Subject: Walking stag beetle robot, built to order

Hello,

We are a small robotics workshop. We'd like to offer a six-legged walking robot shaped like a stag beetle, with raised mandibles, for hobbyists and school clubs. Each one is built for a single customer, about 20 a year. Parts and materials should stay under €250 a robot, with no tooling bill to recover.

Customers write their own gaits, so every foot must be placed fore and aft and up and down independently of the others. It should walk at 70 mm/s on tables and indoor floors, step over things 12 mm high, and carry a 50 g camera on its back. It must notice a block 60 mm high standing dead ahead, however narrow, before walking into it.

It travels in a box measuring 240 x 140 x 150 mm inside, whatever pose the legs are left in, and must weigh no more than 500 g with its battery. Children will handle it: a 20 N push on a mandible tip, on the side of the body or sideways on a foot must break nothing. A master switch has to be within a finger's reach, wherever the legs have stopped.

A club session needs 20 minutes of walking. Recharging should take no more than 3 hours, without taking the battery out, from the 5 V, 1 A phone chargers and micro-USB leads the clubs already have. Use is indoors and dry, from 10 to 35 °C. Owners should be able to replace a worn-out leg drive with screwdrivers.

We have filament and resin printers, a small mill and lathe, a laser cutter, a bench press and an electronics bench. Firms nearby do sheet metal, castings, mouldings and circuit boards, and we buy catalogue parts in small lots.

Please send us a design we can build from.

Regards,
The workshop

# The design

**Two drives per foot, inside 500 g and 240 mm**

Independent feet rule out one motor turning all the legs through cranks, because that fixes the gait. Each foot needs two driven motions, fore-aft and up-down. A third, sideways, would turn the robot more cleanly. But a metal-geared micro servo with its horn weighs 13.2 g, so six more add 79 g to a robot I estimate at 472 g, and 551 g is over the limit. I use twelve servos and steer by unequal strides, accepting that the feet scrub in a turn.

Cost picks the servo. Bus servos with position feedback cost several times as much, and twelve would take most of the €250. The MG90S type gives 0.18 N m at stall and about 0.07 N m lasting.

A servo at the knee would swing its own mass and drag a cable across a joint. I put both servos of a leg in the body and join them to the foot by a five-bar linkage: two 32 mm arms on hips 16.5 mm apart, and two 47 mm links meeting at the foot. Turning both arms the same way swings the foot; spreading them lifts it. No wire crosses a leg joint.

The robot walks on alternate tripods. At the limits it weighs 550 g with the camera, 5.4 N. The corner feet stand 42 mm from the centre line and the middle ones 57 mm, so the side with two feet carries 57/99 = 0.58 of the weight. At the end of a stroke, 20 mm off centre, the heavier of those two carries 0.29 + 20/127 = 0.45 of it, or 2.4 N. In that pose the linkage puts the load on one hip at a lever of 27 mm: 0.065 N m. That is just inside the lasting torque, so I don't lengthen the arms.

With an arm level, a leg reaches 43.6 mm fore or aft of its centre. Legs in one plane would need a pitch of 87 mm to miss each other, and the robot would be 261 mm long. I set the middle hips 15 mm further out instead. Neighbouring legs then pass with 5 mm between them, the pitch drops to 63.5 mm and the length to 214 mm. The width over the middle legs is 123 mm.

**Slender joints that still run freely**

Each pivot is a bought 3 x 10 mm dowel pin, pressed into a fork reamed to 2.97 mm. The link's 4.9 mm thick eye turns on it with a 3.1 mm bore, in a 5.2 mm gap between 2 mm cheeks. Ball bearings would make the joints bulky for a link force of about 2 N, which on 3 x 4.9 mm is only 0.14 MPa.

At 20 robots a year, even a €3,000 mould would put €150 on each of the first year's machines. So the structure is printed from filament. Arms and links are solid PETG, printed on edge: the layers then run along the links and the running faces stand upright. Forks and eyes are reamed afterwards. A 1 mm rubber strip soles each foot.

**A body built around the servos**

At head and tail, opposite servos lie back to back, which makes the body 50 mm wide there and leaves a 13 mm aisle for leads. The servos hang in four printed groups: a head mount, a rear deck and two hip caps. Each is fitted out upside down on the bench, with its lead ducts open, and then lowered onto the chassis. Two pins place each group, one in a round hole and one in a slot, so scatter between prints doesn't jam them. Screws from below hold them.

The battery lies in the belly behind a hatch, under the main board. Chassis, decks, caps, hatch and mandibles are PETG. Shell, rear cover and lever are PLA, which is stiffer and suits the shell's 2 mm flanks. Tabs on the flanks' free lower edges sit in chassis slots, so a squeezing hand can't fold them in.

The master switch is on the left flank. A leg can stop right across it, with the top of its elbow 70 mm above the floor. The switch therefore gets a 37 mm lever, whose top stays above 82 mm in both positions.

**Seeing a block but not the floor**

A level beam from the mandibles would pass over a 60 mm block, so the two infrared rangers look down at 25°. Their emitters are 100 and 85 mm high, and a level floor reads 235 and 199 mm, inside their 300 mm range. At 15° the higher one would need 100/sin 15° = 386 mm. The beams also turn inward and cross the centre line 40 and 50 mm above the floor, so even a narrow 60 mm block is caught. A reading 33 mm shorter than the stored floor value means something 14 mm high (33 x sin 25°), which is a foot's lift.

A mandible is a fixed bar on a broad foot. A 20 N push back on its tip stresses the bar to under 10 MPa at the lower ranger insert, and pulls about 80 N on each of its two screws.

**Power**

Six stalled servos draw 6 x 0.75 = 4.5 A, so each flank has its own 5 A, 5 V converter. All twelve draw 9 x 5/7.4 = 6.1 A from the pack before losses, under a 7.5 A fuse and a 10 A pack. A nearly flat pack and the converters' losses can take that a little past the fuse's rating, so the fuse has still to be worked out together with the servo cut-outs. The pack is 7.4 V, 1,000 mAh. A step-up charger module fed from a micro-USB socket in the tail charges it at 0.5 A, whatever the switch position. The controller senses the charging lead and won't walk on it.

Servo leads run through the ducts to headers on the board. The ranger leads drop through a slot in the head.

**Building and mending**

The battery's foam pads and the board go onto the chassis first, then the four servo groups, the plugs, the shell, the battery and the hatch. Legs are built aside and go on last, with the servos powered at centre. Ticks on the two hubs of a leg show when they are trimmed. To change a servo, the owner removes the shell and the legs concerned, then unscrews and lifts that group.

**Check against the brief**

- Box: met in every pose, even one that a hand forces. Arms pushed 20° inward past straight down would add 2 x 32 x sin 20° = 22 mm to the length and overfill the box, so each leg has a fixed stop between its two arms that lets neither swing inward past straight down. It stands on a web between the two servos, printed in one piece with their deck, mount or cap. A 20 N push at an elbow presses on it with 20 x 32/12 = 53 N, which gives 18 MPa at the web's root. The stop keeps the robot to 2 x (63.5 + 47 - 8.25 + 7.5) = 220 mm long, and fully stretched legs add only 6 mm to the height below. The robot is 214 mm long with the arms level, 123 mm wide, and up to 135 mm high with the feet pushed down as far as the controller allows.
- Mass: not shown. The estimate of 472 g leaves only 28 g, and the servo cut-outs have still to go in; a complete robot must be weighed before release.
- Independent feet: met, fore-aft and up-down.
- Payload: met for strength, as the servos stall only at 0.18 N m. Their warmth is to be tested: with the weight centred and 50 g aboard, the worst hip needs 0.062 N m at the estimated mass and 0.065 at the limit, against a lasting 0.07. At the limit, a centre of mass 4 mm off the middle uses up the difference. The back has no mount, so the camera is taped on.
- Speed: met at 80 mm/s, from two 40 mm strokes a second. A standing leg's hips swing 47° in half a second, and a lifted leg's up to 45° in a quarter, or 180°/s; the servos can do 600°/s.
- Step: met, 14 mm lift, which the hips' range allows over the whole stroke.
- Block ahead: met by geometry; how thin a block still gives a sure reading is to be tested. A post standing only in the legs' tracks is not seen, because two narrow beams can't watch those as well. That stays open: the buyer has to say whether "dead ahead" takes in those tracks, and if it does, the robot needs more rangers.
- 20 N push: the mandible holds by calculation, but its screws are to be tested. The shell's flank is to be tested. The foot is the weak spot: in links of 3.6 x 3.8 mm with 3.5 mm thick eyes I estimate a little over 40 MPa, little under what printed PETG bears, and a snapped link leaves sharp ends in a child's hand. The links are therefore a quarter wider and thicker, 4.5 x 4.8 mm, which halves the stress (1.25 x 1.26² = 2). Wider eyes would need wider forks, so the eyes are only thicker, at 4.9 mm, which halves it too ((4.9/3.5)² = 2). The single screw under each middle hip cap sees about 90 N. Both are to be tested.
- Master switch: met, as the lever's top stays 12 mm above the highest elbow.
- 20 minutes: to be tested. The pack allows an average of 7.4 Wh/0.33 h = 22 W.
- Charging: 1,000 mAh at 0.5 A is 2 hours, about 2.5 with the taper. To be tested: near full charge the pack takes 8.4 x 0.5 = 4.2 W, which leaves little of the phone charger's 5 W for losses and the logic.
- Temperature: missed. With all servos stalled for minutes, the converters come close to their limit, which is to be tested. The servos go well past their lasting torque and could burn a child, so each one's supply needs a cut-out on the main board that opens on any current that would in time make its case too hot to touch. Its circuit, its place on the board and its setting have still to be worked out. At the weight limit, walking comes within a tenth of the lasting torque, so the setting has to be tested on a walking robot. PLA also softens in a hot parked car; the buyer has to be asked whether robots will be left in one, and if so the shell, rear cover and lever must change to PETG.
- Screwdriver repair: met for servos, with a cross-head and a 1.3 mm hexagon screwdriver, though a new servo has to be trimmed in the controller. The leg pins are pressed, so a worn joint needs a punch or a new leg.
- €250: not costed; the parts list has to be priced before release. No piece needs a mould. Hobby servos, printed parts and catalogue pins keep the cost down.

The model that follows still lacks the servo cut-outs, and they hold up its release.

design.py (build123d, millimetres) builds the pieces and their assembly, and ends with product, the parts list, where each made piece names the folder of its shop programs. Its other words: bodies: what moves as one, the first standing still; joins: how the copies of a body hold; joints: a tree, each at 0 in the pose drawn; holds_by: the pair that keeps a setting, or hand, or load; loops: pins that close a linkage; cables: drawn only; order: each copy with the way it comes from, and how far; show: about six seconds of the product at work; yearly: how many are made in a year; spec: the ratings, loads, sizes and flows of such a product; drives: what moves each axis; tools: tool points with their payload; balances: it walks, flies, swims or balances. Part 1 of 2:

FILE: design.py
"""Six-legged stag beetle robot: twelve micro servos work six five-bar legs; the mandibles carry two infrared rangers.
x is to the robot's right, y forward, z up."""
import math

from build123d import *


# Metal-geared micro servo MG90S; heights count from the underside of its flange
SERVO_L, SERVO_W, SERVO_BASE = 22.8, 12.4, 18.5
FLANGE_L, FLANGE_T, FLANGE_HOLES = 32.2, 2.5, 28
SHAFT_OFF, CASE_TOP, TOWER_TOP = 5.2, 4.2, 10
SPLINE_D, SPLINE_TEETH, SPLINE_TOP = 4.8, 20, 13.9
HORN_HUB, HORN_TIP, HORN_REACH, HORN_T, HORN_TOP = 7, 4, 14, 1.4, 15
LEAD_FROM_BASE, LEAD_D = 4.5, 1

# Body
PITCH, HIP_GAP = 63.5, 16.5
DECK_X, POD_X = 25, 40
BELLY_Z, FLOOR_Z, BAY_H, DECK_T = 28, 47.4, 23.2, 4.8
BAY_W = 12.8  # a servo is laid into the open underside of its deck, and its lead into the duct
DECK_H = BAY_H + DECK_T
DECK_Z = FLOOR_Z + DECK_H
SERVO_Z = FLOOR_Z + BAY_H / 2
HIP_Z = SERVO_Z + SHAFT_OFF
DECK_IN, NOSE_SIDE, NOSE_TIP = 19, 15.5, 22
KEEL_Y, CHINE_Y, CHINE_Z, TAIL_Z, POD_ROOT_Z = 42, 54, 37, 42.4, 38
WALL, PLAY, EDGE = 2, 0.2, 0.8
POST_W, DECK_OUT = HIP_GAP - BAY_W, (HIP_GAP + BAY_W) / 2
POST_IN, CAP_DEPTH, DUCT_X, DUCT_Z, GATE_X, LEAD_W, CAP_DUCT_W = 6, 18.5, 16.5, 26.8, 9, 3.8, 5
DECK_SCREW_X, DECK_PIN_X, CAP_SCREW, CAP_PINS = 19, 20, 9, (3.5, 15)
PIN_D, PIN_H, HOLD_T = 2.4, 2, 3
PIN_HOLE, PIN_HOLE_DEPTH, PIN_SLOT_L = PIN_D + PLAY, PIN_H + 0.6, 3.6
END_WALL_Y = (DECK_IN + DECK_OUT) / 2

# Thread-forming screws of 2 mm
PILOT, CLEAR, SINK_D, HEAD_BORE, LEAD_IN = 1.6, 2.4, 4, 4.4, 0.3
PILOT_SHORT, PILOT_L, PILOT_LONG = 5, 6.5, 7
M2_HOLE, M2_SINK = 2.2, 4.5
DECK_CLEAR = 2.6  # ISO 273 coarse, so that the pins alone place a deck or cap

# Shell and rear cover
SHELL_X, SHELL_Y, SHELL_BEVEL = 24, 44.2, 2.6
SHELL_Z = DECK_Z + WALL
TAB_X, TAB_Y, TAB_NOTCH = 20, 50.5, (18, 3)
WING_X, WING_ROOT, WING_TIP = 28.5, 17, 11
SHELL_SCREW_X, WING_SCREW_X = 13, 24.5
VENT_Y, VENT_W, VENT_L, VENT_Z = 23, 2.4, 11, 68
SHELL_COVE, WINDOW_PLAY = 1.4, 0.3
FLANK_TAB, FLANK_TAB_Y = (1.4, 8, 1.6), (-30, 39)  # tabs that prop the flanks against a grip
COVER_TOP_X, COVER_LOW_X, COVER_DROP, COVER_R, COVER_SCREW, COVER_SINK = 21, 20, 0.2, 2.5, (13, 25.2), 3.6
COVER_NOTCH = 11
TAIL_POST_GAP, USB_STOP, SPIGOT = 0.3, 1.2, (12, 3)
USB_MOUTH, USB_BODY, USB_Z, USB_SLOT = (7.5, 2.5), (10, 3.2, 6), 25, 7  # micro-USB B, for charging and programming

# Legs; the feet stand this far ahead of their hips
ARM, LINK, FOOT_R = 32, 47, 7.5
HIP_RANGE = (15, 95)  # from straight down; the controller keeps the sum of a leg's two angles between 40 and 150
LEGS = [("left front", -1, DECK_X, PITCH, 3.5), ("left middle", -1, POD_X, 0, -5), ("left rear", -1, DECK_X, -PITCH, 0),
        ("right front", 1, DECK_X, PITCH, 3.5), ("right middle", 1, POD_X, 0, -5), ("right rear", 1, DECK_X, -PITCH, 1.5)]
ARM_IN, ARM_T, HUB_R, ROOT_R, BOSS_R, ARM_EDGE = 12.4, 9.2, 6.2, 5.4, 3.3, 0.6
HORN_PLAY = 0.3
ARM_WEB, KEYHOLE_D, KEYHOLE_TIP, KEYHOLE_L = 1.6, 6, 4.4, 8
NEUTRAL, TICK = sum(HIP_RANGE) / 2, (0.6, 0.4, 2.4)  # with both servos centred, a tick on each hub points at the other hub's screw
CHEEK_OUT, FORK_GAP, EYE_T, EYE_R, EYE_EDGE, EYE_RAMP = 2, 5.2, 4.9, 3.2, 0.4, 3
CHEEK_IN = ARM_T - CHEEK_OUT - FORK_GAP
LINK_OUT = ARM_IN + CHEEK_IN + FORK_GAP / 2
STOP_IN, STOP_Z, STOP_Y = ARM_IN - 0.8, (1.6, 7.6), (4, 3.6)  # fixed stop between a leg's arms: heights above the floor, and half widths there
# A dowel pin ISO 2338 3 m6 x 10 is pressed through both cheeks, 0.03 tight, and the eye turns on it with 0.1 of play.
# It goes in from the inner side until it meets the anvil under the outer cheek; a slotted shim beside the eye keeps the fork open meanwhile
PIVOT_D, PIVOT_L, PIVOT_GRIP, PIVOT_PLAY = 3, 10, 0.03, 0.1
FORK_BORE, EYE_BORE = PIVOT_D - PIVOT_GRIP, PIVOT_D + PIVOT_PLAY
FOLD, SWING_GAP, SHOULDER = 45, 0.5, 4.8  # a joint folds to this inner angle
SHANK, COLLAR, COLLAR_L, TAPER_L, LINK_EDGE = (4.5, 4.8), (5.2, 5.4), 12, 2.5, 0.9
SHANK_BOW, COLLAR_BOW = 0.9, 0.5
ANKLE_L, HEEL_L = 15, 12
SHOE_ANGLES, PAD_ANGLES, PAD_T, PAD_W, PAD_PROUD = (-125, 22), (-110, 8), 1, 8.8, 0.3  # rubber sole

# Mandibles and their Sharp GP2Y0A41 rangers, which read from 40 to 300 mm.
# The beams fall at 25 deg and stay in the belly's path: they pass the centre line 40 (left) and 50 mm (right) above the floor, and are 13 apart at the belly's height.
# Both plugs face inward, so the left emitter is the upper lens, 100 high, and the right one the lower, 85 high; a level floor reads 235 and 199 mm.
# The controller stores each ranger's own floor reading, and takes one 33 mm shorter (202 and 166) for an obstacle: it stands higher than a foot lifts.
JAW_ROOT, JAW_RISE, JAW_SPLAY = (6, 8.6), 59, 29
JAW_TWIST = 11  # turns the ranger's seat inward
JAW_L, JAW_T, JAW_ROOT_R, JAW_TIP_R, JAW_SET, JAW_SUNK, JAW_BEVEL = 50, 6, 5.8, 4, -1.8, 8, 0.4
JAW_FOOT, JAW_FOOT_T, JAW_CREST, JAW_SCREWS_X, JAW_PIN = (17, -6, 14), 5, 3, (8.2, 13.6), (12, -4.2)
JAW_BACK = [(-JAW_SUNK, 11.5), (2, 11.5), (5, 10), (8, 9.4), (13, 9), (JAW_L, JAW_T)]  # thickness along the bar
RANGER_L, RANGER_W, RANGER_T, RANGER_LENS, RANGER_HOLES = 29.5, 13, 6.3, (8.4, 13.5), 37
EAR_R, EAR_T, EAR_HOLE, RANGER_TAB = 3.75, 1.5, 3.2, (5.9, 10.1, 1.2)
JAW_INSERT = (3.5, 3)  # brass heat-set insert M2.5
RANGER_Y = JAW_L - RANGER_HOLES / 2
NOSE_SLOT, NOSE_SLOT_X, NOSE_SLOT_Y = (13, 7), 4.6, 15.3  # a PHR-3 plug of 7.8 x 4.5 passes here beside the other ranger's lead

# Main switch and its lever
LEVER_L, LEVER_W, LEVER_T, LEVER_X, LEVER_Y, LEVER_Z, LEVER_LEAN = 37, 9, 4, 35.4, -24.6, 65.4, 5
LEVER_THROW, LEVER_HUB, LEVER_SINK, LEVER_WEB = 30, 4, 1.4, 1.4
SWITCH_D, SWITCH_H, BUSH_D, BUSH_H, SHAFT_D, SHAFT_FLAT = 17, 9, 9, 5, 6, 4.5  # 17 mm rotary switch, bush M9 x 0.75, 6 mm D shaft
LUG_GAP, LUG_H, PEG, PEG_Y, PANEL_NUT, SHAFT_TAP = 4, 3, (2, 1), 7.4, (11, 2), 6
SHAFT_H = LEVER_X - LEVER_SINK - LEVER_WEB - (SHELL_X - WALL)

# Charger module, fed from the USB socket; it hangs on two bosses under the shell's back, with air on both sides
CHARGER, CHARGER_AT, CHARGER_HOLE, CHARGER_PAD_X, CHARGER_BOSS = (25, 18, 1.6), (6.5, -21.5), (10, 6.5), 10.5, (5, 4.6)
CHARGER_COIL, CHARGER_CHIP = (7, 7, 3), (5, 4, 1.5)
CHARGER_Z = DECK_Z - CHARGER_BOSS[1]

# Battery bay
BATTERY, BAY_PLAY, FOAM, FOAM_R, FOAM_AT = (35, 72, 12), 0.6, (10, 10, 5), 1, (12.5, (-31, 1))
FOAM_SQUEEZE = 1.4
BAY_X, BAY_Y, BAY_Z = BATTERY[0] / 2 + BAY_PLAY, BATTERY[1] / 2 + BAY_PLAY, BELLY_Z + WALL + BATTERY[2] + FOAM[2] - FOAM_SQUEEZE
GRIP_X, GRIP_Y, GRIP_R = 21, (8, 33), 4  # room for two fingers to pinch the battery's plug and draw it off
POCKETS_Y, LEAD_WELL = [(-23.5, -9), (-7, 6), GRIP_Y], (14, 3, 47)
HATCH_END, HATCH_SCREW, TONGUE = 38.5, (21.5, -30), (4.2, 2.4, 20.6)
INSERT_D, INSERT_L = 3, 4

# Main board and its connectors
BOARD, BOARD_R, BOARD_HOLE, SPACER = (41, 86, 1.6), 2, (17, 39.8), (4.5, 3)
BOARD_Z = FLOOR_Z + SPACER[1]
BOARD_TOP = BOARD_Z + BOARD[2]
HEADER, HEADER_FLOOR, HEADER_PITCH, SERVO_PLUG = (9.4, 4.2, 7), 2.5, 2.54, (7.8, 2.6, 14)
HEADER_ROW, HEADER_Y, HEADER_MID_X = (2.3, 6.9), 37, 15.4
PH_PITCH, PH_W, PH_H, PH_FLOOR, PH_PLUG_H, PH_OFF = 2, 4.5, 6, 1.5, 6.5, 0.55  # JST PH
PH_RANGER, PH_SWITCH, PH_USB = (15, 33.5), (16.6, -17), (15, -33.9)
XT_Y, XT_PITCH, XT_BODY, XT_START, XT_PEGS, XT_PLUG_L = 1, 5, (10.2, 9, 5.2), 4.1, (5.5, 10), 7  # XT30
RADIO, RADIO_AT, RADIO_BASE = (14.3, 18, 3.2), (6.7, -21.4), 0.8  # ESP32-C3-WROOM-02U
UFL_AT, UFL_D, UFL_H, UFL_PLUG, COAX_D = (-4.6, 6), 2, 1.2, (3, 4, 2.4), 1.13  # U.FL socket on the module, and its plug
AERIAL, AERIAL_Y = (25, 8, 0.3), 21  # stuck under the shell's back, clear of copper, servos and battery
PLUG_GRIP = 0.04  # a plug is this much wider than its socket
PAYLOAD_KG, HAND = 0.05, 20  # load on the back, and a hand's push in N

LOW = (Align.CENTER, Align.CENTER, Align.MIN)
HIGH = (Align.CENTER, Align.CENTER, Align.MAX)


def polar(r, angle):
    return Vector(r * math.cos(math.radians(angle)), r * math.sin(math.radians(angle)))


def both(x, *rest):
    """A place and its twin across x = 0."""
    return [(-x, *rest), (x, *rest)]


def block(xs, ys, zs, mode=Mode.ADD):
    """A box between two values on each axis."""
    with Locations((sum(xs) / 2, sum(ys) / 2, sum(zs) / 2)):
        Box(abs(xs[1] - xs[0]), abs(ys[1] - ys[0]), abs(zs[1] - zs[0]), mode=mode)


def holes(places, way, d, depth, mouth=None):
    """Holes from the given places along way, with a 90 degree mouth."""
    mouth = mouth or d + 2 * LEAD_IN
    with Locations(*[Plane(p, z_dir=way) for p in places]):
        Cylinder(d / 2, depth, align=LOW, mode=Mode.SUBTRACT)
        Cone(mouth / 2, d / 2, (mouth - d) / 2, align=LOW, mode=Mode.SUBTRACT)


def pins(places):
    """Locating pins that point down, with a lead-in."""
    with Locations(*places):
        Cylinder(PIN_D / 2, PIN_H - LEAD_IN, align=HIGH)
        with Locations((0, 0, LEAD_IN - PIN_H)):
            Cone(PIN_D / 2 - LEAD_IN, PIN_D / 2, LEAD_IN, align=HIGH)


def pin_holes(places):
    holes(places, (0, 0, -1), PIN_HOLE, PIN_HOLE_DEPTH)


def pin_slots(places):
    """Slots along x, with a lead-in, for the second pin of a pair: it keeps the piece from turning, whatever the distance between the two."""
    for place in places:
        face = Plane(place, x_dir=(1, 0, 0), z_dir=(0, 0, -1))
        with BuildSketch(face) as slot:
            SlotOverall(PIN_SLOT_L, PIN_HOLE)
        extrude(slot.sketch, PIN_HOLE_DEPTH, mode=Mode.SUBTRACT)
        with BuildSketch(face) as mouth:
            SlotOverall(PIN_SLOT_L + 2 * LEAD_IN, PIN_HOLE + 2 * LEAD_IN)
        extrude(mouth.sketch, LEAD_IN, taper=45, mode=Mode.SUBTRACT)


def teardrop(r0, r1, length):
    """Two circles on the x axis and their common tangents."""
    lean = math.degrees(math.acos((r0 - r1) / length))
    tip = Vector(length, 0)
    with BuildSketch() as outline:
        with BuildLine():
            ThreePointArc(polar(r0, lean), (-r0, 0), polar(r0, -lean))
            Line(polar(r0, -lean), tip + polar(r1, -lean))
            ThreePointArc(tip + polar(r1, -lean), tip + polar(r1, 0), tip + polar(r1, lean))
            Line(tip + polar(r1, lean), polar(r0, lean))
        make_face()
    return outline.sketch


def outline(points, plane=Plane.XY):
    """A closed polygon on a plane."""
    with BuildSketch(plane) as sketch:
        with BuildLine():
            Polyline(*points, close=True)
        make_face()
    return sketch.sketch


def prism(sketch, z0, z1, mode=Mode.ADD):
    """Extrudes a sketch of the xy plane between two heights."""
    extrude(Pos(0, 0, z0) * sketch, z1 - z0, dir=(0, 0, 1), mode=mode)


def nose_plan(y, back, inset=0):
    """The head from above: straight flanks and a bowed front, with the front hips at y."""
    side, x = y + NOSE_SIDE - inset, DECK_X
    with BuildSketch() as plan:
        with BuildLine():
            Polyline((-x, side), (-x, back), (x, back), (x, side))
            ThreePointArc((x, side), (0, y + NOSE_TIP - inset), (-x, side))
        make_face()
    return plan.sketch


# Places of the screws, hips and flank tabs
DECK_SCREWS = [p for y in (-PITCH, PITCH) for p in both(DECK_SCREW_X, y)] + both(POD_X - CAP_SCREW, 0)
BOARD_SCREWS = [p for y in (-1, 1) for p in both(BOARD_HOLE[0], y * BOARD_HOLE[1])]
SHELL_SCREWS = [p for y in (-1, 1) for p in both(SHELL_SCREW_X, y * (PITCH - END_WALL_Y))] + both(WING_SCREW_X, 0)
HIPS = [(side, wall, y + k * HIP_GAP / 2) for _, side, wall, y, _ in LEGS for k in (1, -1)]
FLANK_TABS = [p for y in FLANK_TAB_Y for p in both(SHELL_X - WALL + FLANK_TAB[0] / 2, y)]
CHARGER_HOLES = [(k * CHARGER_HOLE[0], -k * CHARGER_HOLE[1]) for k in (-1, 1)]
CHARGER_SCREWS = [(CHARGER_AT[0] + x, CHARGER_AT[1] + y) for x, y in CHARGER_HOLES]
TOP_SCREW_H = BAY_H / 2 + FLANGE_HOLES / 2


def make_chassis():
    tail, nose = -PITCH - DECK_OUT, PITCH + NOSE_TIP
    with BuildPart() as chassis:
        # Boat-shaped hull, and the floors of the two middle hips
        side = [(tail, FLOOR_Z), (tail, TAIL_Z), (-CHINE_Y, CHINE_Z), (-KEEL_Y, BELLY_Z), (KEEL_Y, BELLY_Z), (CHINE_Y, CHINE_Z),
                (-tail, TAIL_Z), (nose + 1, TAIL_Z + WALL), (nose + 1, FLOOR_Z)]
        extrude(outline(side, Plane.YZ), DECK_X + 1, both=True)
        prism(nose_plan(PITCH, tail - 1), 0, DECK_Z, Mode.INTERSECT)
        pod = [(-POD_X, FLOOR_Z), (-POD_X, TAIL_Z), (-DECK_X, POD_ROOT_Z), (DECK_X, POD_ROOT_Z), (POD_X, TAIL_Z), (POD_X, FLOOR_Z)]
        extrude(outline(pod, Plane.XZ), DECK_OUT, both=True)
        # Lead-in for the servos' flanges, which come down past the flanks
        chamfer(chassis.edges().group_by(Axis.Z)[-1].filter_by(Axis.Y), LEAD_IN)
        # Battery bay with ribbed sides and a well for the plug
        block((-BAY_X, BAY_X), (-BAY_Y, BAY_Y), (BELLY_Z, BAY_Z), Mode.SUBTRACT)
        for ys in POCKETS_Y:
            block((WALL - DECK_X, DECK_X - WALL), ys, (BELLY_Z, BAY_Z), Mode.SUBTRACT)
        block((-LEAD_WELL[0] / 2, LEAD_WELL[0] / 2), (XT_Y - LEAD_WELL[1], GRIP_Y[0]), (BAY_Z, FLOOR_Z), Mode.SUBTRACT)
        with BuildSketch(Plane.XY.offset(BAY_Z)):
            with Locations((0, sum(GRIP_Y) / 2)):
                RectangleRounded(2 * GRIP_X, GRIP_Y[1] - GRIP_Y[0], GRIP_R)
        extrude(amount=WALL, mode=Mode.SUBTRACT)
        # The well for the battery's lead is roofed, which keeps the lead off the pins under the board
        well = [(BAY_Y, BAY_Z), (BAY_Y, BELLY_Z + WALL), (HATCH_END, BELLY_Z + WALL), (LEAD_WELL[2], BELLY_Z + WALL + LEAD_WELL[2] - HATCH_END), (LEAD_WELL[2], BAY_Z)]
        extrude(outline(well, Plane.YZ), LEAD_WELL[0] / 2, both=True, mode=Mode.SUBTRACT)
        # Seat of the hatch, slots for its tongues and holes for the brass inserts
        block((-DECK_X, DECK_X), (-CHINE_Y, HATCH_END + PLAY), (BELLY_Z, BELLY_Z + WALL), Mode.SUBTRACT)
        for x, in both(TONGUE[2]):
            block((math.copysign(BAY_X - 1, x), math.copysign(DECK_X - WALL, x)), (GRIP_Y[1] - WALL, HATCH_END + TONGUE[1] + 2 * PLAY),
                  (BELLY_Z + WALL - PLAY, BELLY_Z + 2 * WALL + PLAY), Mode.SUBTRACT)
        holes(both(*HATCH_SCREW, BELLY_Z + WALL), (0, 0, 1), INSERT_D, INSERT_L + 2)
        # Screws of the decks and caps, and a round hole and a slot for the two pins of each
        holes([(x, y, FLOOR_Z) for x, y in DECK_SCREWS], (0, 0, -1), DECK_CLEAR, HOLD_T)
        with Locations(*[(x, y, FLOOR_Z - HOLD_T) for x, y in DECK_SCREWS]):
            Cylinder(HEAD_BORE / 2, FLOOR_Z - BELLY_Z, align=HIGH, mode=Mode.SUBTRACT)
        left_pins, right_pins = zip(*[both(DECK_PIN_X, y * (PITCH - END_WALL_Y), FLOOR_Z) for y in (-1, 1)])
        outer_pins, inner_pins = [both(POD_X - x, 0, FLOOR_Z) for x in CAP_PINS]
        pin_holes([*left_pins, *inner_pins])
        pin_slots([*right_pins, *outer_pins])
        holes([(x, y, FLOOR_Z) for x, y in BOARD_SCREWS], (0, 0, -1), PILOT, PILOT_LONG)
        with Locations(*[(x, y, FLOOR_Z) for x, y in FLANK_TABS]):
            Box(FLANK_TAB[0] + 2 * PLAY, FLANK_TAB[1] + 4 * PLAY, WALL, align=HIGH, mode=Mode.SUBTRACT)
        # Lower flange screws of the servos
        for side, wall, y in HIPS:
            holes([(side * wall, y, SERVO_Z - FLANGE_HOLES / 2)], (-side, 0, 0), PILOT, PILOT_L)
    return chassis.part


def make_hatch():
    with BuildPart() as hatch:
        block((-DECK_X, DECK_X), (-KEEL_Y, HATCH_END), (0, WALL))
        chamfer(hatch.edges().group_by(Axis.Z)[0], LEAD_IN)
        for x, in both(TONGUE[2]):
            tip, root = HATCH_END + TONGUE[1], HATCH_END - 2 * TONGUE[1]
            hook = [(tip - 0.6, WALL), (tip, WALL + 0.6), (tip, 2 * WALL), (root + WALL, 2 * WALL), (root, WALL)]
            extrude(outline(hook, Plane.YZ.offset(x)), TONGUE[0] / 2, both=True)
        holes(both(*HATCH_SCREW, 0), (0, 0, 1), M2_HOLE, WALL, M2_SINK)
    return hatch.part


def make_foam():
    with BuildPart() as foam:
        with BuildSketch():
            RectangleRounded(FOAM[0], FOAM[1], FOAM_R)
        extrude(amount=FOAM[2])
    return foam.part


def arm_stop(face, side):
    """Keeps a leg's two arms from swinging inward past straight down: a head between them, on a web between their servos. face is the seat of the flanges."""
    low, top = STOP_Z
    web = [(0, 0), (0, top + STOP_IN), (STOP_IN, top), (STOP_IN, 0)]
    extrude(outline([(side * (face + x), z) for x, z in web], Plane.XZ), POST_W / 2, both=True)
    head = [(-STOP_Y[0], low), (STOP_Y[0], low), (STOP_Y[1], top), (-STOP_Y[1], top)]
    extrude(outline(head, Plane.YZ.offset(side * (face + (STOP_IN + LINK_OUT) / 2))), (LINK_OUT - STOP_IN) / 2, both=True)


def hip_bay(plan):
    """What the rear deck and the head mount share: a plate on an end wall and two posts, over four servos. +y points to the end of the body."""
    with BuildPart() as bay:
        prism(plan, BAY_H, DECK_H)
        chamfer([e for e in bay.edges().group_by(Axis.Z)[-1] if abs(e.center().X) > DECK_X - 1 or e.geom_type == GeomType.CIRCLE], EDGE)
        for s in (-1, 1):
            block((s * GATE_X, s * DECK_X), (-DECK_IN, -DECK_OUT), (0, BAY_H))
            block((s * POST_IN, s * DECK_X), (-POST_W / 2, POST_W / 2), (0, BAY_H))
            arm_stop(DECK_X, s)
        # Ducts for the leads
        block((-GATE_X, GATE_X), (-DECK_IN, -DECK_OUT), (BAY_H, DUCT_Z), Mode.SUBTRACT)
        block((-DUCT_X, DUCT_X), (-DECK_OUT, (LEAD_W - HIP_GAP) / 2), (BAY_H, DUCT_Z), Mode.SUBTRACT)
        block((-POST_IN, POST_IN), (-HIP_GAP / 2, POST_W / 2), (BAY_H, DUCT_Z), Mode.SUBTRACT)
        block((-DUCT_X, DUCT_X), (POST_W / 2, (HIP_GAP + LEAD_W) / 2), (BAY_H, DUCT_Z), Mode.SUBTRACT)
        pins(both(DECK_PIN_X, -END_WALL_Y, 0))
        holes(both(DECK_SCREW_X, 0, 0), (0, 0, 1), PILOT, PILOT_L)
        holes(both(SHELL_SCREW_X, -END_WALL_Y, DECK_H), (0, 0, -1), PILOT, PILOT_LONG)
        for s in (-1, 1):
            holes([(s * DECK_X, k * HIP_GAP / 2, TOP_SCREW_H) for k in (-1, 1)], (-s, 0, 0), PILOT, PILOT_L)
    return bay.part


def make_rear_deck():
    inner = DECK_X - SERVO_BASE - TAIL_POST_GAP
    with BuildPart() as deck:
        add(hip_bay(outline([(-DECK_X, -DECK_IN), (DECK_X, -DECK_IN), (DECK_X, DECK_OUT), (-DECK_X, DECK_OUT)])))
        # Tail posts with a seat for the USB socket
        seat = DECK_OUT - USB_BODY[2] - PLAY
        for s in (-1, 1):
            block((s * USB_SLOT / 2, s * inner), (seat - USB_STOP, DECK_OUT), (0, BAY_H))
        block((-inner, inner), (seat - USB_STOP, DECK_OUT), (BAY_H, DUCT_Z))
        block((-USB_BODY[0] / 2 - PLAY, USB_BODY[0] / 2 + PLAY), (seat, DECK_OUT), (BAY_H, DUCT_Z), Mode.SUBTRACT)
        block((-USB_SLOT / 2, USB_SLOT / 2), (POST_W / 2, DECK_OUT), (BAY_H, DUCT_Z), Mode.SUBTRACT)
        holes(both(COVER_SCREW[0], DECK_OUT, COVER_SCREW[1]), (0, -1, 0), PILOT, PILOT_SHORT)
    return deck.part


def make_head_mount():
    with BuildPart() as head:
        add(hip_bay(nose_plan(0, -DECK_IN)))
        # Bowed face, hollow behind
        with BuildPart() as face:
            prism(nose_plan(0, DECK_OUT), 0, BAY_H)
            prism(nose_plan(0, 0, WALL), 0, BAY_H, Mode.SUBTRACT)
        with BuildSketch(Plane.XY.offset(DECK_H)):
            with Locations((NOSE_SLOT_X, NOSE_SLOT_Y)):
                RectangleRounded(*NOSE_SLOT, 1.5)
        extrude(amount=-DECK_T, mode=Mode.SUBTRACT)
        holes([p for x in JAW_SCREWS_X for p in both(x, 0, DECK_H)], (0, 0, -1), PILOT, PILOT_L)
        pin_holes(both(*JAW_PIN, DECK_H))
    return head.part


def make_hip_cap():
    with BuildPart() as cap:
        block((-CAP_DEPTH, 0), (-DECK_OUT, DECK_OUT), (BAY_H, DECK_H))
        chamfer(cap.edges().group_by(Axis.Z)[-1].sort_by(Axis.X)[1:], EDGE)
        block((-CAP_DEPTH, 0), (-POST_W / 2, POST_W / 2), (0, BAY_H))
        arm_stop(0, 1)
        # Ducts for the leads
        for k in (-1, 1):
            block((-CAP_DEPTH, DUCT_X - DECK_X), (k * (HIP_GAP - CAP_DUCT_W) / 2, k * (HIP_GAP + CAP_DUCT_W) / 2), (BAY_H, DUCT_Z), Mode.SUBTRACT)
        pins([(-x, 0, 0) for x in CAP_PINS])
        holes([(-CAP_SCREW, 0, 0)], (0, 0, 1), PILOT, PILOT_L)
        holes([(WING_SCREW_X - POD_X, 0, DECK_H)], (0, 0, -1), PILOT, PILOT_LONG)
        holes([(0, k * HIP_GAP / 2, TOP_SCREW_H) for k in (-1, 1)], (-1, 0, 0), PILOT, PILOT_L)
    return cap.part


def make_shell():
    inner, low = SHELL_X - WALL, FLOOR_Z + PLAY
    with BuildPart() as shell:
        section = [(SHELL_X, low), (SHELL_X, SHELL_Z - SHELL_BEVEL), (SHELL_X - SHELL_BEVEL, SHELL_Z), (SHELL_BEVEL - SHELL_X, SHELL_Z),
                   (-SHELL_X, SHELL_Z - SHELL_BEVEL), (-SHELL_X, low), (-inner, low), (-inner, DECK_Z - SHELL_COVE), (SHELL_COVE - inner, DECK_Z),
                   (inner - SHELL_COVE, DECK_Z), (inner, DECK_Z - SHELL_COVE), (inner, low)]
        extrude(outline(section, Plane.XZ), SHELL_Y, both=True)
        # Windows for the middle hips, wings over them, and a tab on each deck
        block((-POD_X, POD_X), (-DECK_OUT - WINDOW_PLAY, DECK_OUT + WINDOW_PLAY), (FLOOR_Z, DECK_Z), Mode.SUBTRACT)
        root = SHELL_X - SHELL_BEVEL
        wings = [(root, -WING_ROOT), (WING_X, -WING_TIP), (WING_X, WING_TIP), (root, WING_ROOT)]
        prism(outline(wings + [(-x, -y) for x, y in wings]), DECK_Z, SHELL_Z)
        with BuildSketch(Plane.XY.offset(DECK_Z)) as tabs:
            Rectangle(2 * TAB_X, 2 * TAB_Y)
            chamfer(tabs.vertices(), 1)
            with Locations((0, TAB_Y)):
                Trapezoid(TAB_NOTCH[0], TAB_NOTCH[1], 45, rotation=180, align=(Align.CENTER, Align.MIN), mode=Mode.SUBTRACT)
        extrude(amount=WALL)
        holes([(x, y, SHELL_Z) for x, y in SHELL_SCREWS], (0, 0, -1), CLEAR, WALL, SINK_D)
        with BuildSketch(Plane.YZ):
            with Locations((VENT_Y, VENT_Z)):
                SlotOverall(VENT_L, VENT_W, rotation=90)
        extrude(amount=POD_X, both=True, mode=Mode.SUBTRACT)
        # Tabs into the chassis
        with Locations(*[(x, y, low) for x, y in FLANK_TABS]):
            Box(FLANK_TAB[0], FLANK_TAB[1], FLANK_TAB[2] + PLAY, align=HIGH)
        chamfer(shell.edges().group_by(Axis.Z)[0], LEAD_IN)
        # Bush and peg of the main switch
        holes([(-inner, LEVER_Y, LEVER_Z)], (-1, 0, 0), BUSH_D + LEAD_IN, WALL)
        with Locations(Plane((-inner, LEVER_Y, LEVER_Z - PEG_Y), z_dir=(-1, 0, 0))):
            Cylinder((PEG[0] + LEAD_IN) / 2, PEG[1] + PLAY, align=LOW, mode=Mode.SUBTRACT)
        # Bosses of the charger module
        seats = [(x, y, CHARGER_Z) for x, y in CHARGER_SCREWS]
        with Locations(*seats):
            Cylinder(CHARGER_BOSS[0] / 2, CHARGER_BOSS[1], align=LOW)
        holes(seats, (0, 0, 1), PILOT, PILOT_SHORT)
    return shell.part


def make_rear_cover():
    """y is the height above the chassis floor, z points rearward."""
    top, low = DECK_H - COVER_DROP, TAIL_Z - FLOOR_Z
    with BuildPart() as cover:
        with BuildSketch() as plate:
            Polygon((-COVER_LOW_X, low), (COVER_LOW_X, low), (COVER_TOP_X, top), (-COVER_TOP_X, top), align=None)
            fillet(plate.vertices().group_by(Axis.Y)[0], COVER_R)
        extrude(amount=WALL)
        chamfer(cover.edges().group_by(Axis.Z)[-1], 0.4)
        # Spigot between the tail posts
        block((PLAY - USB_SLOT / 2, USB_SLOT / 2 - PLAY), (PLAY, SPIGOT[0]), (-SPIGOT[1], 0))
        chamfer(cover.edges().group_by(Axis.Z)[0], 0.5)
        # Notch in the top edge, round the USB socket
        half, sill = USB_MOUTH[0] / 2 + PLAY, USB_Z - USB_MOUTH[1] / 2 - PLAY
        notch = [(half, sill), (half, USB_Z + USB_MOUTH[1] / 2), (COVER_NOTCH / 2, top)]
        prism(outline(notch + [(-x, y) for x, y in reversed(notch)]), 0, WALL, Mode.SUBTRACT)
        holes(both(*COVER_SCREW, WALL), (0, 0, -1), CLEAR, WALL, COVER_SINK)
    return cover.part


def jaw_frame(side):
    """A mandible on top of the head mount: y runs to its tip, z to its back."""
    return Pos(side * JAW_ROOT[0], JAW_ROOT[1]) * Rot(JAW_RISE, 0, 0) * Rot(0, 0, -side * JAW_SPLAY) * Rot(0, side * JAW_TWIST, 0) * Pos(0, 0, JAW_SET)


def make_right_mandible():
    """Stands on the head mount at z = 0, its foot beside x = 0."""
    frame = jaw_frame(1)
    with BuildPart() as bar:
        # The back sweeps up toward the root and blends into the foot; its edges are bevelled, the outer one more
        sections, side = [], JAW_T - EDGE
        for y, thick in JAW_BACK:
            half = JAW_TIP_R + (JAW_ROOT_R - JAW_TIP_R) * (JAW_L - y) / (JAW_L + JAW_SUNK)
            bevel = EDGE + (thick - JAW_T) * JAW_BEVEL
            corners = [(-half, 0), (half, 0), (half, side), (half + side - thick, thick), (bevel - half, thick), (-half, thick - bevel)]
            sections.append(outline(corners, Plane.XZ.offset(-y)))
        loft(sections, ruled=True)
        tip = [(0, 0), (JAW_TIP_R, 0), (JAW_TIP_R, side), (JAW_TIP_R - EDGE, JAW_T), (0, JAW_T)]
        revolve(outline(tip, Plane.XZ.offset(-JAW_L)), Axis((0, JAW_L, 0), (0, 0, 1)), 180)
        holes([(0, RANGER_Y + k * RANGER_HOLES / 2, 0) for k in (-1, 1)], (0, 0, 1), JAW_INSERT[0], JAW_INSERT[1] + 1)
    with BuildPart() as jaw:
        # Foot with a sloping heel and toe, flush in front with the ranger's seat
        heel, toe = JAW_FOOT[1:]
        section = [(heel, 0), (toe, 0), (toe, WALL / 2), (JAW_CREST, JAW_FOOT_T), (-JAW_CREST, JAW_FOOT_T), (heel, WALL)]
        extrude(outline(section, Plane.YZ), JAW_FOOT[0], dir=(1, 0, 0))
        chamfer(jaw.faces().sort_by(Axis.X)[-1].edges().group_by(Axis.Z)[-1], EDGE)
        split(bisect_by=Plane(frame))
        add(frame * bar.part)
        split(bisect_by=Plane.XY)
        split(bisect_by=Plane.YZ.offset(PLAY))
        pins([(*JAW_PIN, 0)])
        screws = [(x, 0, JAW_FOOT_T) for x in JAW_SCREWS_X]
        holes(screws, (0, 0, -1), CLEAR, JAW_FOOT_T, SINK_D)
        with Locations(*screws):
            Cylinder(HEAD_BORE / 2, JAW_T, align=LOW, mode=Mode.SUBTRACT)
    return jaw.part


def make_left_mandible():
    with BuildPart() as jaw:
        add(mirror(make_right_mandible(), Plane.YZ, mode=Mode.PRIVATE))
    return jaw.part


def fork_holes(x):
    """Reamed in line through a fork whose gap is centred on z = 0, with a lead-in on the inner side."""
    holes([(x, 0, -FORK_GAP / 2 - CHEEK_IN)], (0, 0, 1), FORK_BORE, ARM_T)


def make_arm():
    """x runs from the hip to the elbow, z outward from the middle of the fork."""
    inner, outer = ARM_IN - LINK_OUT, ARM_IN + ARM_T - LINK_OUT
    horn_top = HORN_TOP - LINK_OUT
    with BuildPart() as arm:
        with BuildSketch(Plane.XY.offset(inner)) as plan:
            add(teardrop(ROOT_R, BOSS_R, ARM))
            Circle(HUB_R)
            fillet(plan.vertices().filter_by_position(Axis.X, 1, HUB_R), 8)
        extrude(amount=ARM_T)
        chamfer(arm.edges().group_by(Axis.Z)[0] + arm.edges().group_by(Axis.Z)[-1], ARM_EDGE)
        # The horn drives through a pocket of its own outline
        prism(teardrop((HORN_HUB + HORN_PLAY) / 2, (HORN_TIP + HORN_PLAY) / 2, HORN_REACH), inner, horn_top, Mode.SUBTRACT)
        holes([(0, 0, inner)], (0, 0, 1), HORN_HUB + HORN_PLAY, 1, HORN_HUB + HORN_PLAY + 0.8)
        prism(teardrop(KEYHOLE_D / 2, KEYHOLE_TIP / 2, KEYHOLE_L), horn_top + ARM_WEB, outer, Mode.SUBTRACT)
        Hole(CLEAR / 2)
        # Ticks to set the horn by, one for use as a front arm and one as a rear arm
        with BuildSketch(Plane.XY.offset(outer)):
            with PolarLocations(HUB_R, 2, 90 + NEUTRAL, 180 - 2 * NEUTRAL, endpoint=True):
                Rectangle(TICK[2], TICK[0], align=(Align.MAX, Align.CENTER))
        extrude(amount=-TICK[1], mode=Mode.SUBTRACT)
        # Fork, with a pointed root so that the link folds either way
        apex = Vector(ARM - (COLLAR[0] / 2 + SWING_GAP) / math.sin(math.radians(FOLD)), 0)
        slot = [apex, apex + polar(10, 180 + FOLD), (ARM + 5, -8), (ARM + 5, 8), apex + polar(10, 180 - FOLD)]
        prism(outline(slot), -FORK_GAP / 2, FORK_GAP / 2, Mode.SUBTRACT)
        fork_holes(ARM)
    return arm.part


def shank(rows):
    """A link's bar through sections (x, width, thickness, outward bow, offset in z)."""
    sections = []
    for x, width, thick, bow, z in rows:
        with BuildSketch(Plane.YZ.offset(x)) as section:
            with Locations((-bow, z)):
                RectangleRounded(width, thick, LINK_EDGE)
        sections.append(section.sketch)
    loft(sections, ruled=True)


def eye(x, way):
    """Ramps the end at x down to a reamed eye, whose chamfers lead it into the fork. The link runs on toward way, and its partner folds in from +y."""
    lean = FOLD - math.degrees(math.asin((ROOT_R - BOSS_R) / ARM))
    reach = lambda y: (BOSS_R + SWING_GAP + y * math.cos(math.radians(lean))) / math.sin(math.radians(lean))
    knee = (SHOULDER * math.sin(math.radians(lean)) - BOSS_R - SWING_GAP) / math.cos(math.radians(lean))
    relief = lambda run, z: outline([(x + way * u, v) for u, v in [(-5, -5), (SHOULDER + run, -5), (SHOULDER + run, knee), (reach(3) + run, 3), (-5, 3)]], Plane.XY.offset(z))
    for s in (-1, 1):
        loft([relief(0, s * EYE_T / 2), relief(EYE_RAMP, s * (COLLAR[1] / 2 + PLAY))], ruled=True, mode=Mode.SUBTRACT)
    with BuildPart(mode=Mode.PRIVATE) as boss:
        Cylinder(EYE_R, EYE_T)
        chamfer(boss.edges().filter_by(GeomType.CIRCLE), EYE_EDGE)
    with Locations((x, 0)):
        add(boss.part)
        Hole(EYE_BORE / 2)


ELBOW_END = [(0, *COLLAR, COLLAR_BOW, 0), (COLLAR_L, *COLLAR, COLLAR_BOW, 0), (COLLAR_L + TAPER_L, *SHANK, SHANK_BOW, 0)]


def make_plain_link():
    with BuildPart() as link:
        shank(ELBOW_END + [(LINK - x, *rest) for x, *rest in reversed(ELBOW_END)])
        eye(0, 1)
        eye(LINK, -1)
    return link.part


def make_left_foot_link():
    """x runs from the elbow to the foot joint; the inside of the loop is +y."""
    inner, outer = -FORK_GAP / 2 - CHEEK_IN, FORK_GAP / 2 + CHEEK_OUT
    ankle, shoe_r, at = (COLLAR[0], ARM_T, COLLAR_BOW, (inner + outer) / 2), FOOT_R - PAD_PROUD, Vector(LINK, 0)
    with BuildPart() as link:
        shank(ELBOW_END + [(LINK - ANKLE_L - TAPER_L - 1, *SHANK, SHANK_BOW, 0), (LINK - ANKLE_L, *ankle), (LINK, *ankle)])
        eye(0, 1)
        # Shoe: heel, rounded sole and toe
        with BuildSketch(Plane.XY.offset(inner)):
            with BuildLine():
                sole = ThreePointArc(*[at + polar(shoe_r, a) for a in (SHOE_ANGLES[0], sum(SHOE_ANGLES) / 2, SHOE_ANGLES[1])])
                Polyline(sole @ 1, at + polar(BOSS_R - 0.2, 80), (LINK - HEEL_L, 0), (LINK - HEEL_L, -COLLAR[0] / 2), sole @ 0)
            make_face()
            with Locations(at):
                Circle(BOSS_R)
        extrude(amount=ARM_T)
        # Bed of the rubber pad, and the fork for the plain link
        prism(Pos(at) * pad_section(FOOT_R + 1), inner, outer, Mode.SUBTRACT)
        half, near, far = COLLAR[0] / 2 + SWING_GAP, SHOE_ANGLES[1] + FOLD - 4, 180 - FOLD
        slot = [at + polar(half, near - 90), at + polar(half, near - 90) + polar(12, near), at + polar(half, far + 90) + polar(14, far), at + polar(half, far + 90)]
        prism(outline(slot), -FORK_GAP / 2, FORK_GAP / 2, Mode.SUBTRACT)
        with Locations(at):
            Cylinder(EYE_R + SWING_GAP, FORK_GAP, mode=Mode.SUBTRACT)
        fork_holes(LINK)
    return link.part


def make_right_foot_link():
    with BuildPart() as link:
        add(mirror(make_left_foot_link(), Plane.XZ, mode=Mode.PRIVATE))
    return link.part


def pad_section(outer):
    angles = (PAD_ANGLES[0], sum(PAD_ANGLES) / 2, PAD_ANGLES[1])
    with BuildSketch() as section:
        with BuildLine():
            arcs = [ThreePointArc(*[polar(r, a) for a in angles]) for r in (FOOT_R - PAD_T, outer)]
            for end in (0, 1):
                Line(arcs[0] @ end, arcs[1] @ end)
        make_face()
    return section.sketch


def make_foot_pad():
    with BuildPart() as pad:
        prism(pad_section(FOOT_R), -PAD_W / 2, PAD_W / 2)
    return pad.part


def flatted(d, across):
    """Section of a shaft with one flat."""
    with BuildSketch() as section:
        Circle(d / 2)
        with Locations((across - d / 2, 0)):
            Rectangle(d, d, align=(Align.MIN, Align.CENTER), mode=Mode.SUBTRACT)
    return section.sketch


def make_lever():
    """The outer face lies at z = 0."""
    with BuildPart() as lever:
        with BuildSketch():
            SlotOverall(LEVER_L, LEVER_W, rotation=90)
        extrude(amount=-LEVER_T)
        chamfer(lever.edges().group_by(Axis.Z)[-1], EDGE)
        # Hub with a flatted socket for the switch's shaft
        with Locations((0, 0, -LEVER_T)):
            Cylinder(LEVER_W / 2 - 0.1, LEVER_HUB, align=HIGH)
        prism(flatted(SHAFT_D + PLAY, SHAFT_FLAT + PLAY), -LEVER_T - LEVER_HUB, -LEVER_SINK - LEVER_WEB, Mode.SUBTRACT)
        holes([(0, 0, -LEVER_T - LEVER_HUB)], (0, 0, 1), SHAFT_D + PLAY, 0.5)
        CounterBoreHole(CLEAR / 2, HEAD_BORE / 2, LEVER_SINK)
    return lever.part


def servo_header_place(side, wall, y):
    """Where on the board a servo's lead is plugged in: x, y and the turn of its row of pins."""
    if wall == POD_X:
        return side * HEADER_MID_X, y, 0
    return side * HEADER_ROW[abs(y) < PITCH], math.copysign(HEADER_Y, y), 90


HEADERS = [servo_header_place(*hip) for hip in HIPS]
PH_SOCKETS = [(3, -PH_RANGER[0], PH_RANGER[1], 0), (3, *PH_RANGER, 0), (5, *PH_SWITCH, 90), (4, *PH_USB, 0)]


def row(count, pitch):
    return [(k - (count - 1) / 2) * pitch for k in range(count)]


def make_board():
    with BuildPart() as board:
        with BuildSketch():
            RectangleRounded(BOARD[0], BOARD[1], BOARD_R)
            with Locations(*BOARD_SCREWS):
                Circle(M2_HOLE / 2, mode=Mode.SUBTRACT)
            with Locations(*[Vector(x, y) + polar(u, turn) for x, y, turn in HEADERS for u in row(3, HEADER_PITCH)], *both(XT_PEGS[0], XT_Y + XT_PEGS[1])):
                Circle(0.5, mode=Mode.SUBTRACT)
            with Locations(*[Vector(x, y) + polar(u, turn) for n, x, y, turn in PH_SOCKETS for u in row(n, PH_PITCH)]):
                Circle(0.375, mode=Mode.SUBTRACT)
            with Locations(*both(XT_PITCH / 2, XT_Y)):
                Circle(0.95, mode=Mode.SUBTRACT)
        extrude(amount=BOARD[2])
    return board.part


# Bought parts
def make_servo_case():
    """z is the shaft, y points to the end where the lead leaves."""
    with BuildPart() as case:
        with BuildSketch(Plane.XY.offset(-SERVO_BASE)):
            with Locations((0, -SHAFT_OFF)):
                RectangleRounded(SERVO_W, SERVO_L, 0.8)
        extrude(amount=SERVO_BASE + CASE_TOP)
        with BuildSketch():
            with Locations((0, -SHAFT_OFF)):
                RectangleRounded(SERVO_W, FLANGE_L, 1)
                with GridLocations(0, FLANGE_HOLES, 1, 2):
                    Circle(1.1, mode=Mode.SUBTRACT)
                with GridLocations(0, FLANGE_L - 1.2, 1, 2):
                    Rectangle(1.1, 2, mode=Mode.SUBTRACT)
        extrude(amount=FLANGE_T)
        with BuildSketch(Plane.XY.offset(CASE_TOP)):
            Circle(SERVO_W / 2 - 0.1)
            with Locations((0, -6)):
                Circle(2.7)
        extrude(amount=TOWER_TOP - CASE_TOP)
        with Locations((0, 0, CASE_TOP)):
            Cylinder(SPLINE_D / 2 + 0.03, TOWER_TOP, align=LOW, mode=Mode.SUBTRACT)
        with Locations((0, SERVO_L / 2 - SHAFT_OFF, LEAD_FROM_BASE - SERVO_BASE)):
            Box(3.6, 2, 1.6, mode=Mode.SUBTRACT)
    return case.part


def spline():
    step = 180 / SPLINE_TEETH
    return outline([polar(SPLINE_D / 2 - 0.3 * (k % 2), k * step) for k in range(2 * SPLINE_TEETH)])


def make_servo_shaft():
    with BuildPart() as shaft:
        with Locations((0, 0, CASE_TOP)):
            Cylinder(SPLINE_D / 2, TOWER_TOP - CASE_TOP + 0.3, align=LOW)
        prism(spline(), TOWER_TOP, SPLINE_TOP)
        with Locations((0, 0, SPLINE_TOP)):
            Hole(1, 5)
    return shaft.part


def make_horn():
    with BuildPart() as horn:
        prism(teardrop(HORN_HUB / 2, HORN_TIP / 2, HORN_REACH), HORN_TOP - HORN_T, HORN_TOP)
        with Locations((0, 0, TOWER_TOP + 0.5)):
            Cylinder(HORN_HUB / 2, HORN_TOP - TOWER_TOP - 0.5, align=LOW)
        prism(spline(), TOWER_TOP, SPLINE_TOP, Mode.SUBTRACT)
        Hole(1.15)
        with Locations(*[(HORN_REACH - 2 * k, 0) for k in range(5)]):
            Hole(0.5)
    return horn.part


def make_pivot_pin():
    with BuildPart() as pin:
        Cylinder(PIVOT_D / 2, PIVOT_L, align=LOW)
        chamfer(pin.edges().filter_by(GeomType.CIRCLE), LEAD_IN)
    return pin.part


def make_ranger():
    """The back lies at z = 0, the lenses look along +z and the plug's tab points to +x."""
    with BuildPart() as ranger:
        Box(RANGER_W, RANGER_L, RANGER_T, align=LOW)
        with BuildSketch(Plane.XY.offset(RANGER_T)):
            RectangleRounded(RANGER_LENS[0], RANGER_L - 1, 1.5)
        extrude(amount=RANGER_LENS[1] - RANGER_T)
        with BuildSketch(Plane.XY.offset(RANGER_LENS[1])):
            with Locations((0, -10)):
                Circle(3)
            with Locations((0, 6.5)):
                RectangleRounded(6, 12, 1)
        extrude(amount=-1, mode=Mode.SUBTRACT)
        with BuildSketch():
            SlotCenterToCenter(RANGER_HOLES, 2 * EAR_R, rotation=90)
            with GridLocations(0, RANGER_HOLES, 1, 2):
                Circle(EAR_HOLE / 2, mode=Mode.SUBTRACT)
        extrude(amount=EAR_T)
        block((RANGER_W / 2, RANGER_W / 2 + RANGER_TAB[0]), (-RANGER_TAB[1] / 2, RANGER_TAB[1] / 2), (0, RANGER_TAB[2]))
    return ranger.part


def ph_plug_section(count, grip=0):
    with BuildSketch() as section:
        Rectangle(count * PH_PITCH + 0.6 + grip, 3 + grip)
        with Locations((0, -1.8)):
            Rectangle(1.4, 0.9)
    return Pos(0, -PH_OFF) * section.sketch


def ph_socket(count, legs=True):
    with BuildPart() as socket:
        with Locations((0, -PH_OFF)):
            Box(count * PH_PITCH + 1.9, PH_W, PH_H, align=LOW)
        prism(ph_plug_section(count), PH_FLOOR, PH_H, Mode.SUBTRACT)
        if legs:
            with GridLocations(PH_PITCH, 0, count, 1):
                Cylinder(0.3, 3.2, align=HIGH)
    return socket.part


def ph_plug(count):
    with BuildPart() as plug:
        prism(ph_plug_section(count, PLUG_GRIP), PH_FLOOR, PH_H + 0.5)
        with Locations((0, -PH_OFF, PH_H + 0.5)):
            Box(count * PH_PITCH + 1.8, 4, PH_FLOOR + PH_PLUG_H - PH_H - 0.5, align=LOW)
    return plug.part


def servo_plug_section(grip=0):
    """Two cut corners key the plug."""
    x, y = (SERVO_PLUG[0] + grip) / 2, (SERVO_PLUG[1] + grip) / 2
    return outline([(-x, -y), (x, -y), (x, y - 0.8), (x - 0.8, y), (0.8 - x, y), (-x, y - 0.8)])


def make_servo_header():
    with BuildPart() as header:
        Box(*HEADER, align=LOW)
        prism(servo_plug_section(), HEADER_FLOOR, HEADER[2], Mode.SUBTRACT)
        with GridLocations(HEADER_PITCH, 0, 3, 1):
            Cylinder(0.4, 3, align=HIGH)
    return header.part


def make_servo_plug():
    with BuildPart() as plug:
        prism(servo_plug_section(PLUG_GRIP), HEADER_FLOOR, HEADER_FLOOR + SERVO_PLUG[2])
    return plug.part


def xt_nose(mode, grip=0):
    """The keyed nose of an XT30 plug."""
    x, z, mid = (XT_BODY[0] + grip) / 2 - 0.7, (XT_BODY[2] + grip) / 2 - 0.7, -XT_BODY[2] / 2
    key = [(-x, mid - z), (x - 1.2, mid - z), (x, mid - z + 1.2), (x, mid + z - 1.2), (x - 1.2, mid + z), (-x, mid + z)]
    extrude(outline(key, Plane.XZ.offset(-XT_START - XT_BODY[1])), 6, dir=(0, -1, 0), mode=mode)


def make_battery_socket():
    with BuildPart() as socket:
        block((-XT_BODY[0] / 2, XT_BODY[0] / 2), (XT_START, XT_START + XT_BODY[1]), (-XT_BODY[2], 0))
        block((-XT_PEGS[0] - 0.6, XT_PEGS[0] + 0.6), (XT_PEGS[1] - 1, XT_PEGS[1] + 1), (-2, 0))
        xt_nose(Mode.SUBTRACT)
        for x, in both(XT_PITCH / 2):
            block((x - 0.9, x + 0.9), (-0.9, XT_START), (-3.4, -1.8))
        with Locations(*both(XT_PITCH / 2, 0, -2)):
            Cylinder(0.8, 5, align=LOW)
        with Locations(*both(*XT_PEGS)):
            Cylinder(0.4, 2.6, align=LOW)
    return socket.part


def make_battery_plug():
    with BuildPart() as plug:
        block((-XT_BODY[0] / 2, XT_BODY[0] / 2), (XT_START + XT_BODY[1], XT_START + XT_BODY[1] + XT_PLUG_L), (-XT_BODY[2], -0.1))
        xt_nose(Mode.ADD, PLUG_GRIP)
    return plug.part


def make_battery():
    with BuildPart() as battery:
        Box(*BATTERY, align=LOW)
        fillet(battery.edges().filter_by(Axis.Y), 2)
    return battery.part


def make_switch_body():
    with BuildPart() as body:
        Cylinder(SWITCH_D / 2, SWITCH_H, align=HIGH)
        Cylinder(BUSH_D / 2, BUSH_H, align=LOW)
        with Locations((0, -PEG_Y)):
            Cylinder(PEG[0] / 2, PEG[1], align=LOW)
        with Locations(*both(LUG_GAP / 2, 0, -SWITCH_H)):
            Box(0.5, 2, LUG_H, align=HIGH)
        with Locations((0, 0, -4)):
            Cylinder(SHAFT_D / 2 + 0.03, SHAFT_H, align=LOW, mode=Mode.SUBTRACT)
    return body.part


def make_switch_shaft():
    with BuildPart() as shaft:
        with Locations((0, 0, -4)):
            Cylinder(SHAFT_D / 2, BUSH_H + 4.2, align=LOW)
        prism(flatted(SHAFT_D, SHAFT_FLAT), BUSH_H, SHAFT_H)
        with Locations((0, 0, SHAFT_H)):
            Hole(1, SHAFT_TAP)
    return shaft.part


def make_charger():
    """Coil and chip stand on z = 0; the leads are soldered to the underside."""
    with BuildPart() as charger:
        with BuildSketch():
            RectangleRounded(CHARGER[0], CHARGER[1], 1)
            with Locations(*CHARGER_HOLES):
                Circle(M2_HOLE / 2, mode=Mode.SUBTRACT)
        extrude(amount=-CHARGER[2])
        for x, size in ((-3, CHARGER_COIL), (5, CHARGER_CHIP)):
            with Locations((x, 0)):
                Box(*size, align=LOW)
    return charger.part

def make_radio():
    """A small board under a shield, with the aerial's socket in one corner."""
    with BuildPart() as radio:
        Box(RADIO[0], RADIO[1], RADIO_BASE, align=LOW)
        Box(RADIO[0] - 2, RADIO[1] - 2, RADIO[2], align=LOW)
        with Locations((*UFL_AT, RADIO_BASE)):
            Box(5, 5, RADIO[2], align=LOW, mode=Mode.SUBTRACT)
            Cylinder(UFL_D / 2, UFL_H, align=LOW)
    return radio.part


def make_aerial_plug():
    """The lead leaves toward -x."""
    with BuildPart() as plug:
        with Locations((0, 0, PLAY)):
            Cylinder(UFL_PLUG[0] / 2, UFL_PLUG[2] - PLAY, align=LOW)
        block((-UFL_PLUG[1], 0), (-0.9, 0.9), (UFL_PLUG[2] - 1.6, UFL_PLUG[2]))
        Cylinder((UFL_D - PLUG_GRIP) / 2, UFL_H, align=LOW, mode=Mode.SUBTRACT)
    return plug.part


def make_aerial():
    with BuildPart() as aerial:
        with BuildSketch():
            RectangleRounded(AERIAL[0], AERIAL[1], 1)
        extrude(amount=-AERIAL[2])
        # Solder joint of the lead
        block((-1, 1), (-AERIAL[1] / 2, 3 - AERIAL[1] / 2), (-AERIAL[2] - COAX_D - PLAY, 0))
    return aerial.part


def make_usb_socket():
    with BuildPart() as socket:
        Box(*USB_BODY, align=HIGH)
        with BuildSketch():
            RectangleRounded(*USB_MOUTH, 0.6)
        extrude(amount=WALL)
        with BuildSketch(Plane.XY.offset(WALL)):
            RectangleRounded(6.9, 1.85, 0.3)
        extrude(amount=-4, mode=Mode.SUBTRACT)
    return socket.part


def tube(outer, bore, z0, z1):
    with BuildPart() as ring:
        with Locations((0, 0, z0)):
            Cylinder(outer / 2, z1 - z0, align=LOW)
        Hole(bore / 2)
    return ring.part


def pan_screw(d, length, head, height):
    with BuildPart() as screw:
        Cylinder(head / 2, height, align=LOW)
        fillet(screw.edges().sort_by(Axis.Z)[-1], height / 2)
        Cylinder(d / 2, length, align=HIGH)
        with Locations((0, 0, height)), PolarLocations(0, 2, angular_range=180):
            Box(head / 2, d / 4, height * 0.6, align=HIGH, mode=Mode.SUBTRACT)
    return screw.part


def sunk_screw(d, length, head):
    with BuildPart() as screw:
        Cone(d / 2, head / 2, (head - d) / 2, align=HIGH)
        Cylinder(d / 2, length, align=HIGH)
        with BuildSketch():
            RegularPolygon(0.65, 6, major_radius=False)
        extrude(amount=-0.7, mode=Mode.SUBTRACT)
    return screw.part


def nut(d, flats, height):
    with BuildPart() as part:
        with BuildSketch():
            RegularPolygon(flats / 2, 6, major_radius=False)
        extrude(amount=height)
        Hole(d / 2)
    return part.part


# The five-bar legs
def solve_leg(ahead, height):
    """For a foot joint this far ahead of the hips and this high: (arm angle, elbow y, elbow z, link angle), front and rear. Angles count forward from straight down."""
    sides = []
    for k in (1, -1):
        hip = k * HIP_GAP / 2
        reach = math.hypot(ahead - hip, HIP_Z - height)
        arm = math.atan2(ahead - hip, HIP_Z - height) + k * math.acos((ARM ** 2 + reach ** 2 - LINK ** 2) / (2 * ARM * reach))
        y, z = hip + ARM * math.sin(arm), HIP_Z - ARM * math.cos(arm)
        sides.append((math.degrees(arm), y, z, math.degrees(math.atan2(ahead - y, z - height))))
    return sides


def on_flank(side, x, y, z, angle):
    """A frame with z outward and x at an angle forward of straight down."""
    turn = polar(1, angle)
    return Plane((side * x, y, z), x_dir=(0, turn.Y, -turn.X), z_dir=(side, 0, 0)).location


def on_board(x, y, turn):
    return Pos(x, y, BOARD_TOP) * Rot(0, 0, turn)


HALVES = [(name, end, side, wall, y, k, *pose) for name, side, wall, y, ahead in LEGS for end, k, pose in zip(("front", "rear"), (1, -1), solve_leg(ahead, FOOT_R))]
SERVOS = [on_flank(side, wall, y, HIP_Z, 90 * side) for side, wall, y in HIPS]
HORNS = [on_flank(side, wall, y + k * HIP_GAP / 2, HIP_Z, arm) for _, _, side, wall, y, k, arm, *_ in HALVES]
ARMS = [horn * Pos(0, 0, LINK_OUT) for horn in HORNS]
LINKS = [on_flank(side, wall + LINK_OUT, y + dy, z, angle) for _, _, side, wall, y, _, _, dy, z, angle in HALVES]
FEET = [link * Pos(LINK, 0, 0) for link in LINKS[::2]]
PIVOTS = [arm * Pos(ARM, 0, 0) for arm in ARMS] + FEET
FLIP = Rot(180, 0, 0)
HEAD_TOP = Pos(0, PITCH, DECK_Z)
JAWS = [HEAD_TOP * jaw_frame(side) for side in (-1, 1)]
RANGERS = [jaw * Pos(0, RANGER_Y, 0) * turn for jaw, turn in zip(JAWS, (FLIP, Rot(0, 180, 0)))]
RANGER_SOCKETS = [ranger * Plane((RANGER_W / 2, 0, RANGER_TAB[2] + PH_W / 2 + PH_OFF), x_dir=(0, 1, 0), z_dir=(1, 0, 0)).location for ranger in RANGERS]
COVER = Plane((0, -PITCH - DECK_OUT, FLOOR_Z), x_dir=(1, 0, 0), z_dir=(0, -1, 0)).location
SWITCH = on_flank(-1, SHELL_X - WALL, LEVER_Y, LEVER_Z, -90)
UFL = on_board(*RADIO_AT, 0) * Pos(*UFL_AT, RADIO_BASE)
LEVER = on_flank(-1, LEVER_X, LEVER_Y, LEVER_Z, LEVER_LEAN - 90)

if __name__ == "__main__":
    arm, plain_link, left_link, right_link, pad, pivot_pin = make_arm(), make_plain_link(), make_left_foot_link(), make_right_foot_link(), make_foot_pad(), make_pivot_pin()
    case, shaft, horn, cap, foam, ranger = make_servo_case(), make_servo_shaft(), make_horn(), make_hip_cap(), make_foam(), make_ranger()
    header, servo_plug, socket3, plug3, ranger_socket = make_servo_header(), make_servo_plug(), ph_socket(3), ph_plug(3), ph_socket(3, legs=False)
    tapping6, tapping8, tapping10 = [pan_screw(2, length, 3.8, 1.6) for length in (6, 8, 10)]
    ranger_screw, horn_screw = pan_screw(2.5, 5, 5, 2.1), pan_screw(2, 6, 4, 1.6)
    sunk6, sunk8, sunk10, hatch_screw = sunk_screw(2, 6, COVER_SINK), sunk_screw(2, 8, SINK_D), sunk_screw(2, 10, SINK_D), sunk_screw(2, 6, M2_SINK)
    insert, spacer = tube(INSERT_D, 2, -INSERT_L, 0), tube(SPACER[0], 2.2, 0, SPACER[1])
    jaw_insert, pad_z = tube(JAW_INSERT[0], 2.5, -JAW_INSERT[1], 0), (CHEEK_OUT - CHEEK_IN) / 2
    assembly = Compound(children=[
        Location() * make_chassis(),  # Chassis-1
        Pos(0, 0, BELLY_Z) * make_hatch(),  # Belly hatch-1
        Pos(0, -PITCH, FLOOR_Z) * Rot(0, 0, 180) * make_rear_deck(),  # Rear deck-1
        Pos(0, PITCH, FLOOR_Z) * make_head_mount(),  # Head mount-1
        *[Pos(s * POD_X, 0, FLOOR_Z) * Rot(0, 0, 90 - 90 * s) * cap for s in (-1, 1)],  # Hip cap
        Location() * make_shell(),  # Shell-1
        COVER * make_rear_cover(),  # Rear cover-1
        HEAD_TOP * make_left_mandible(),  # Left mandible-1
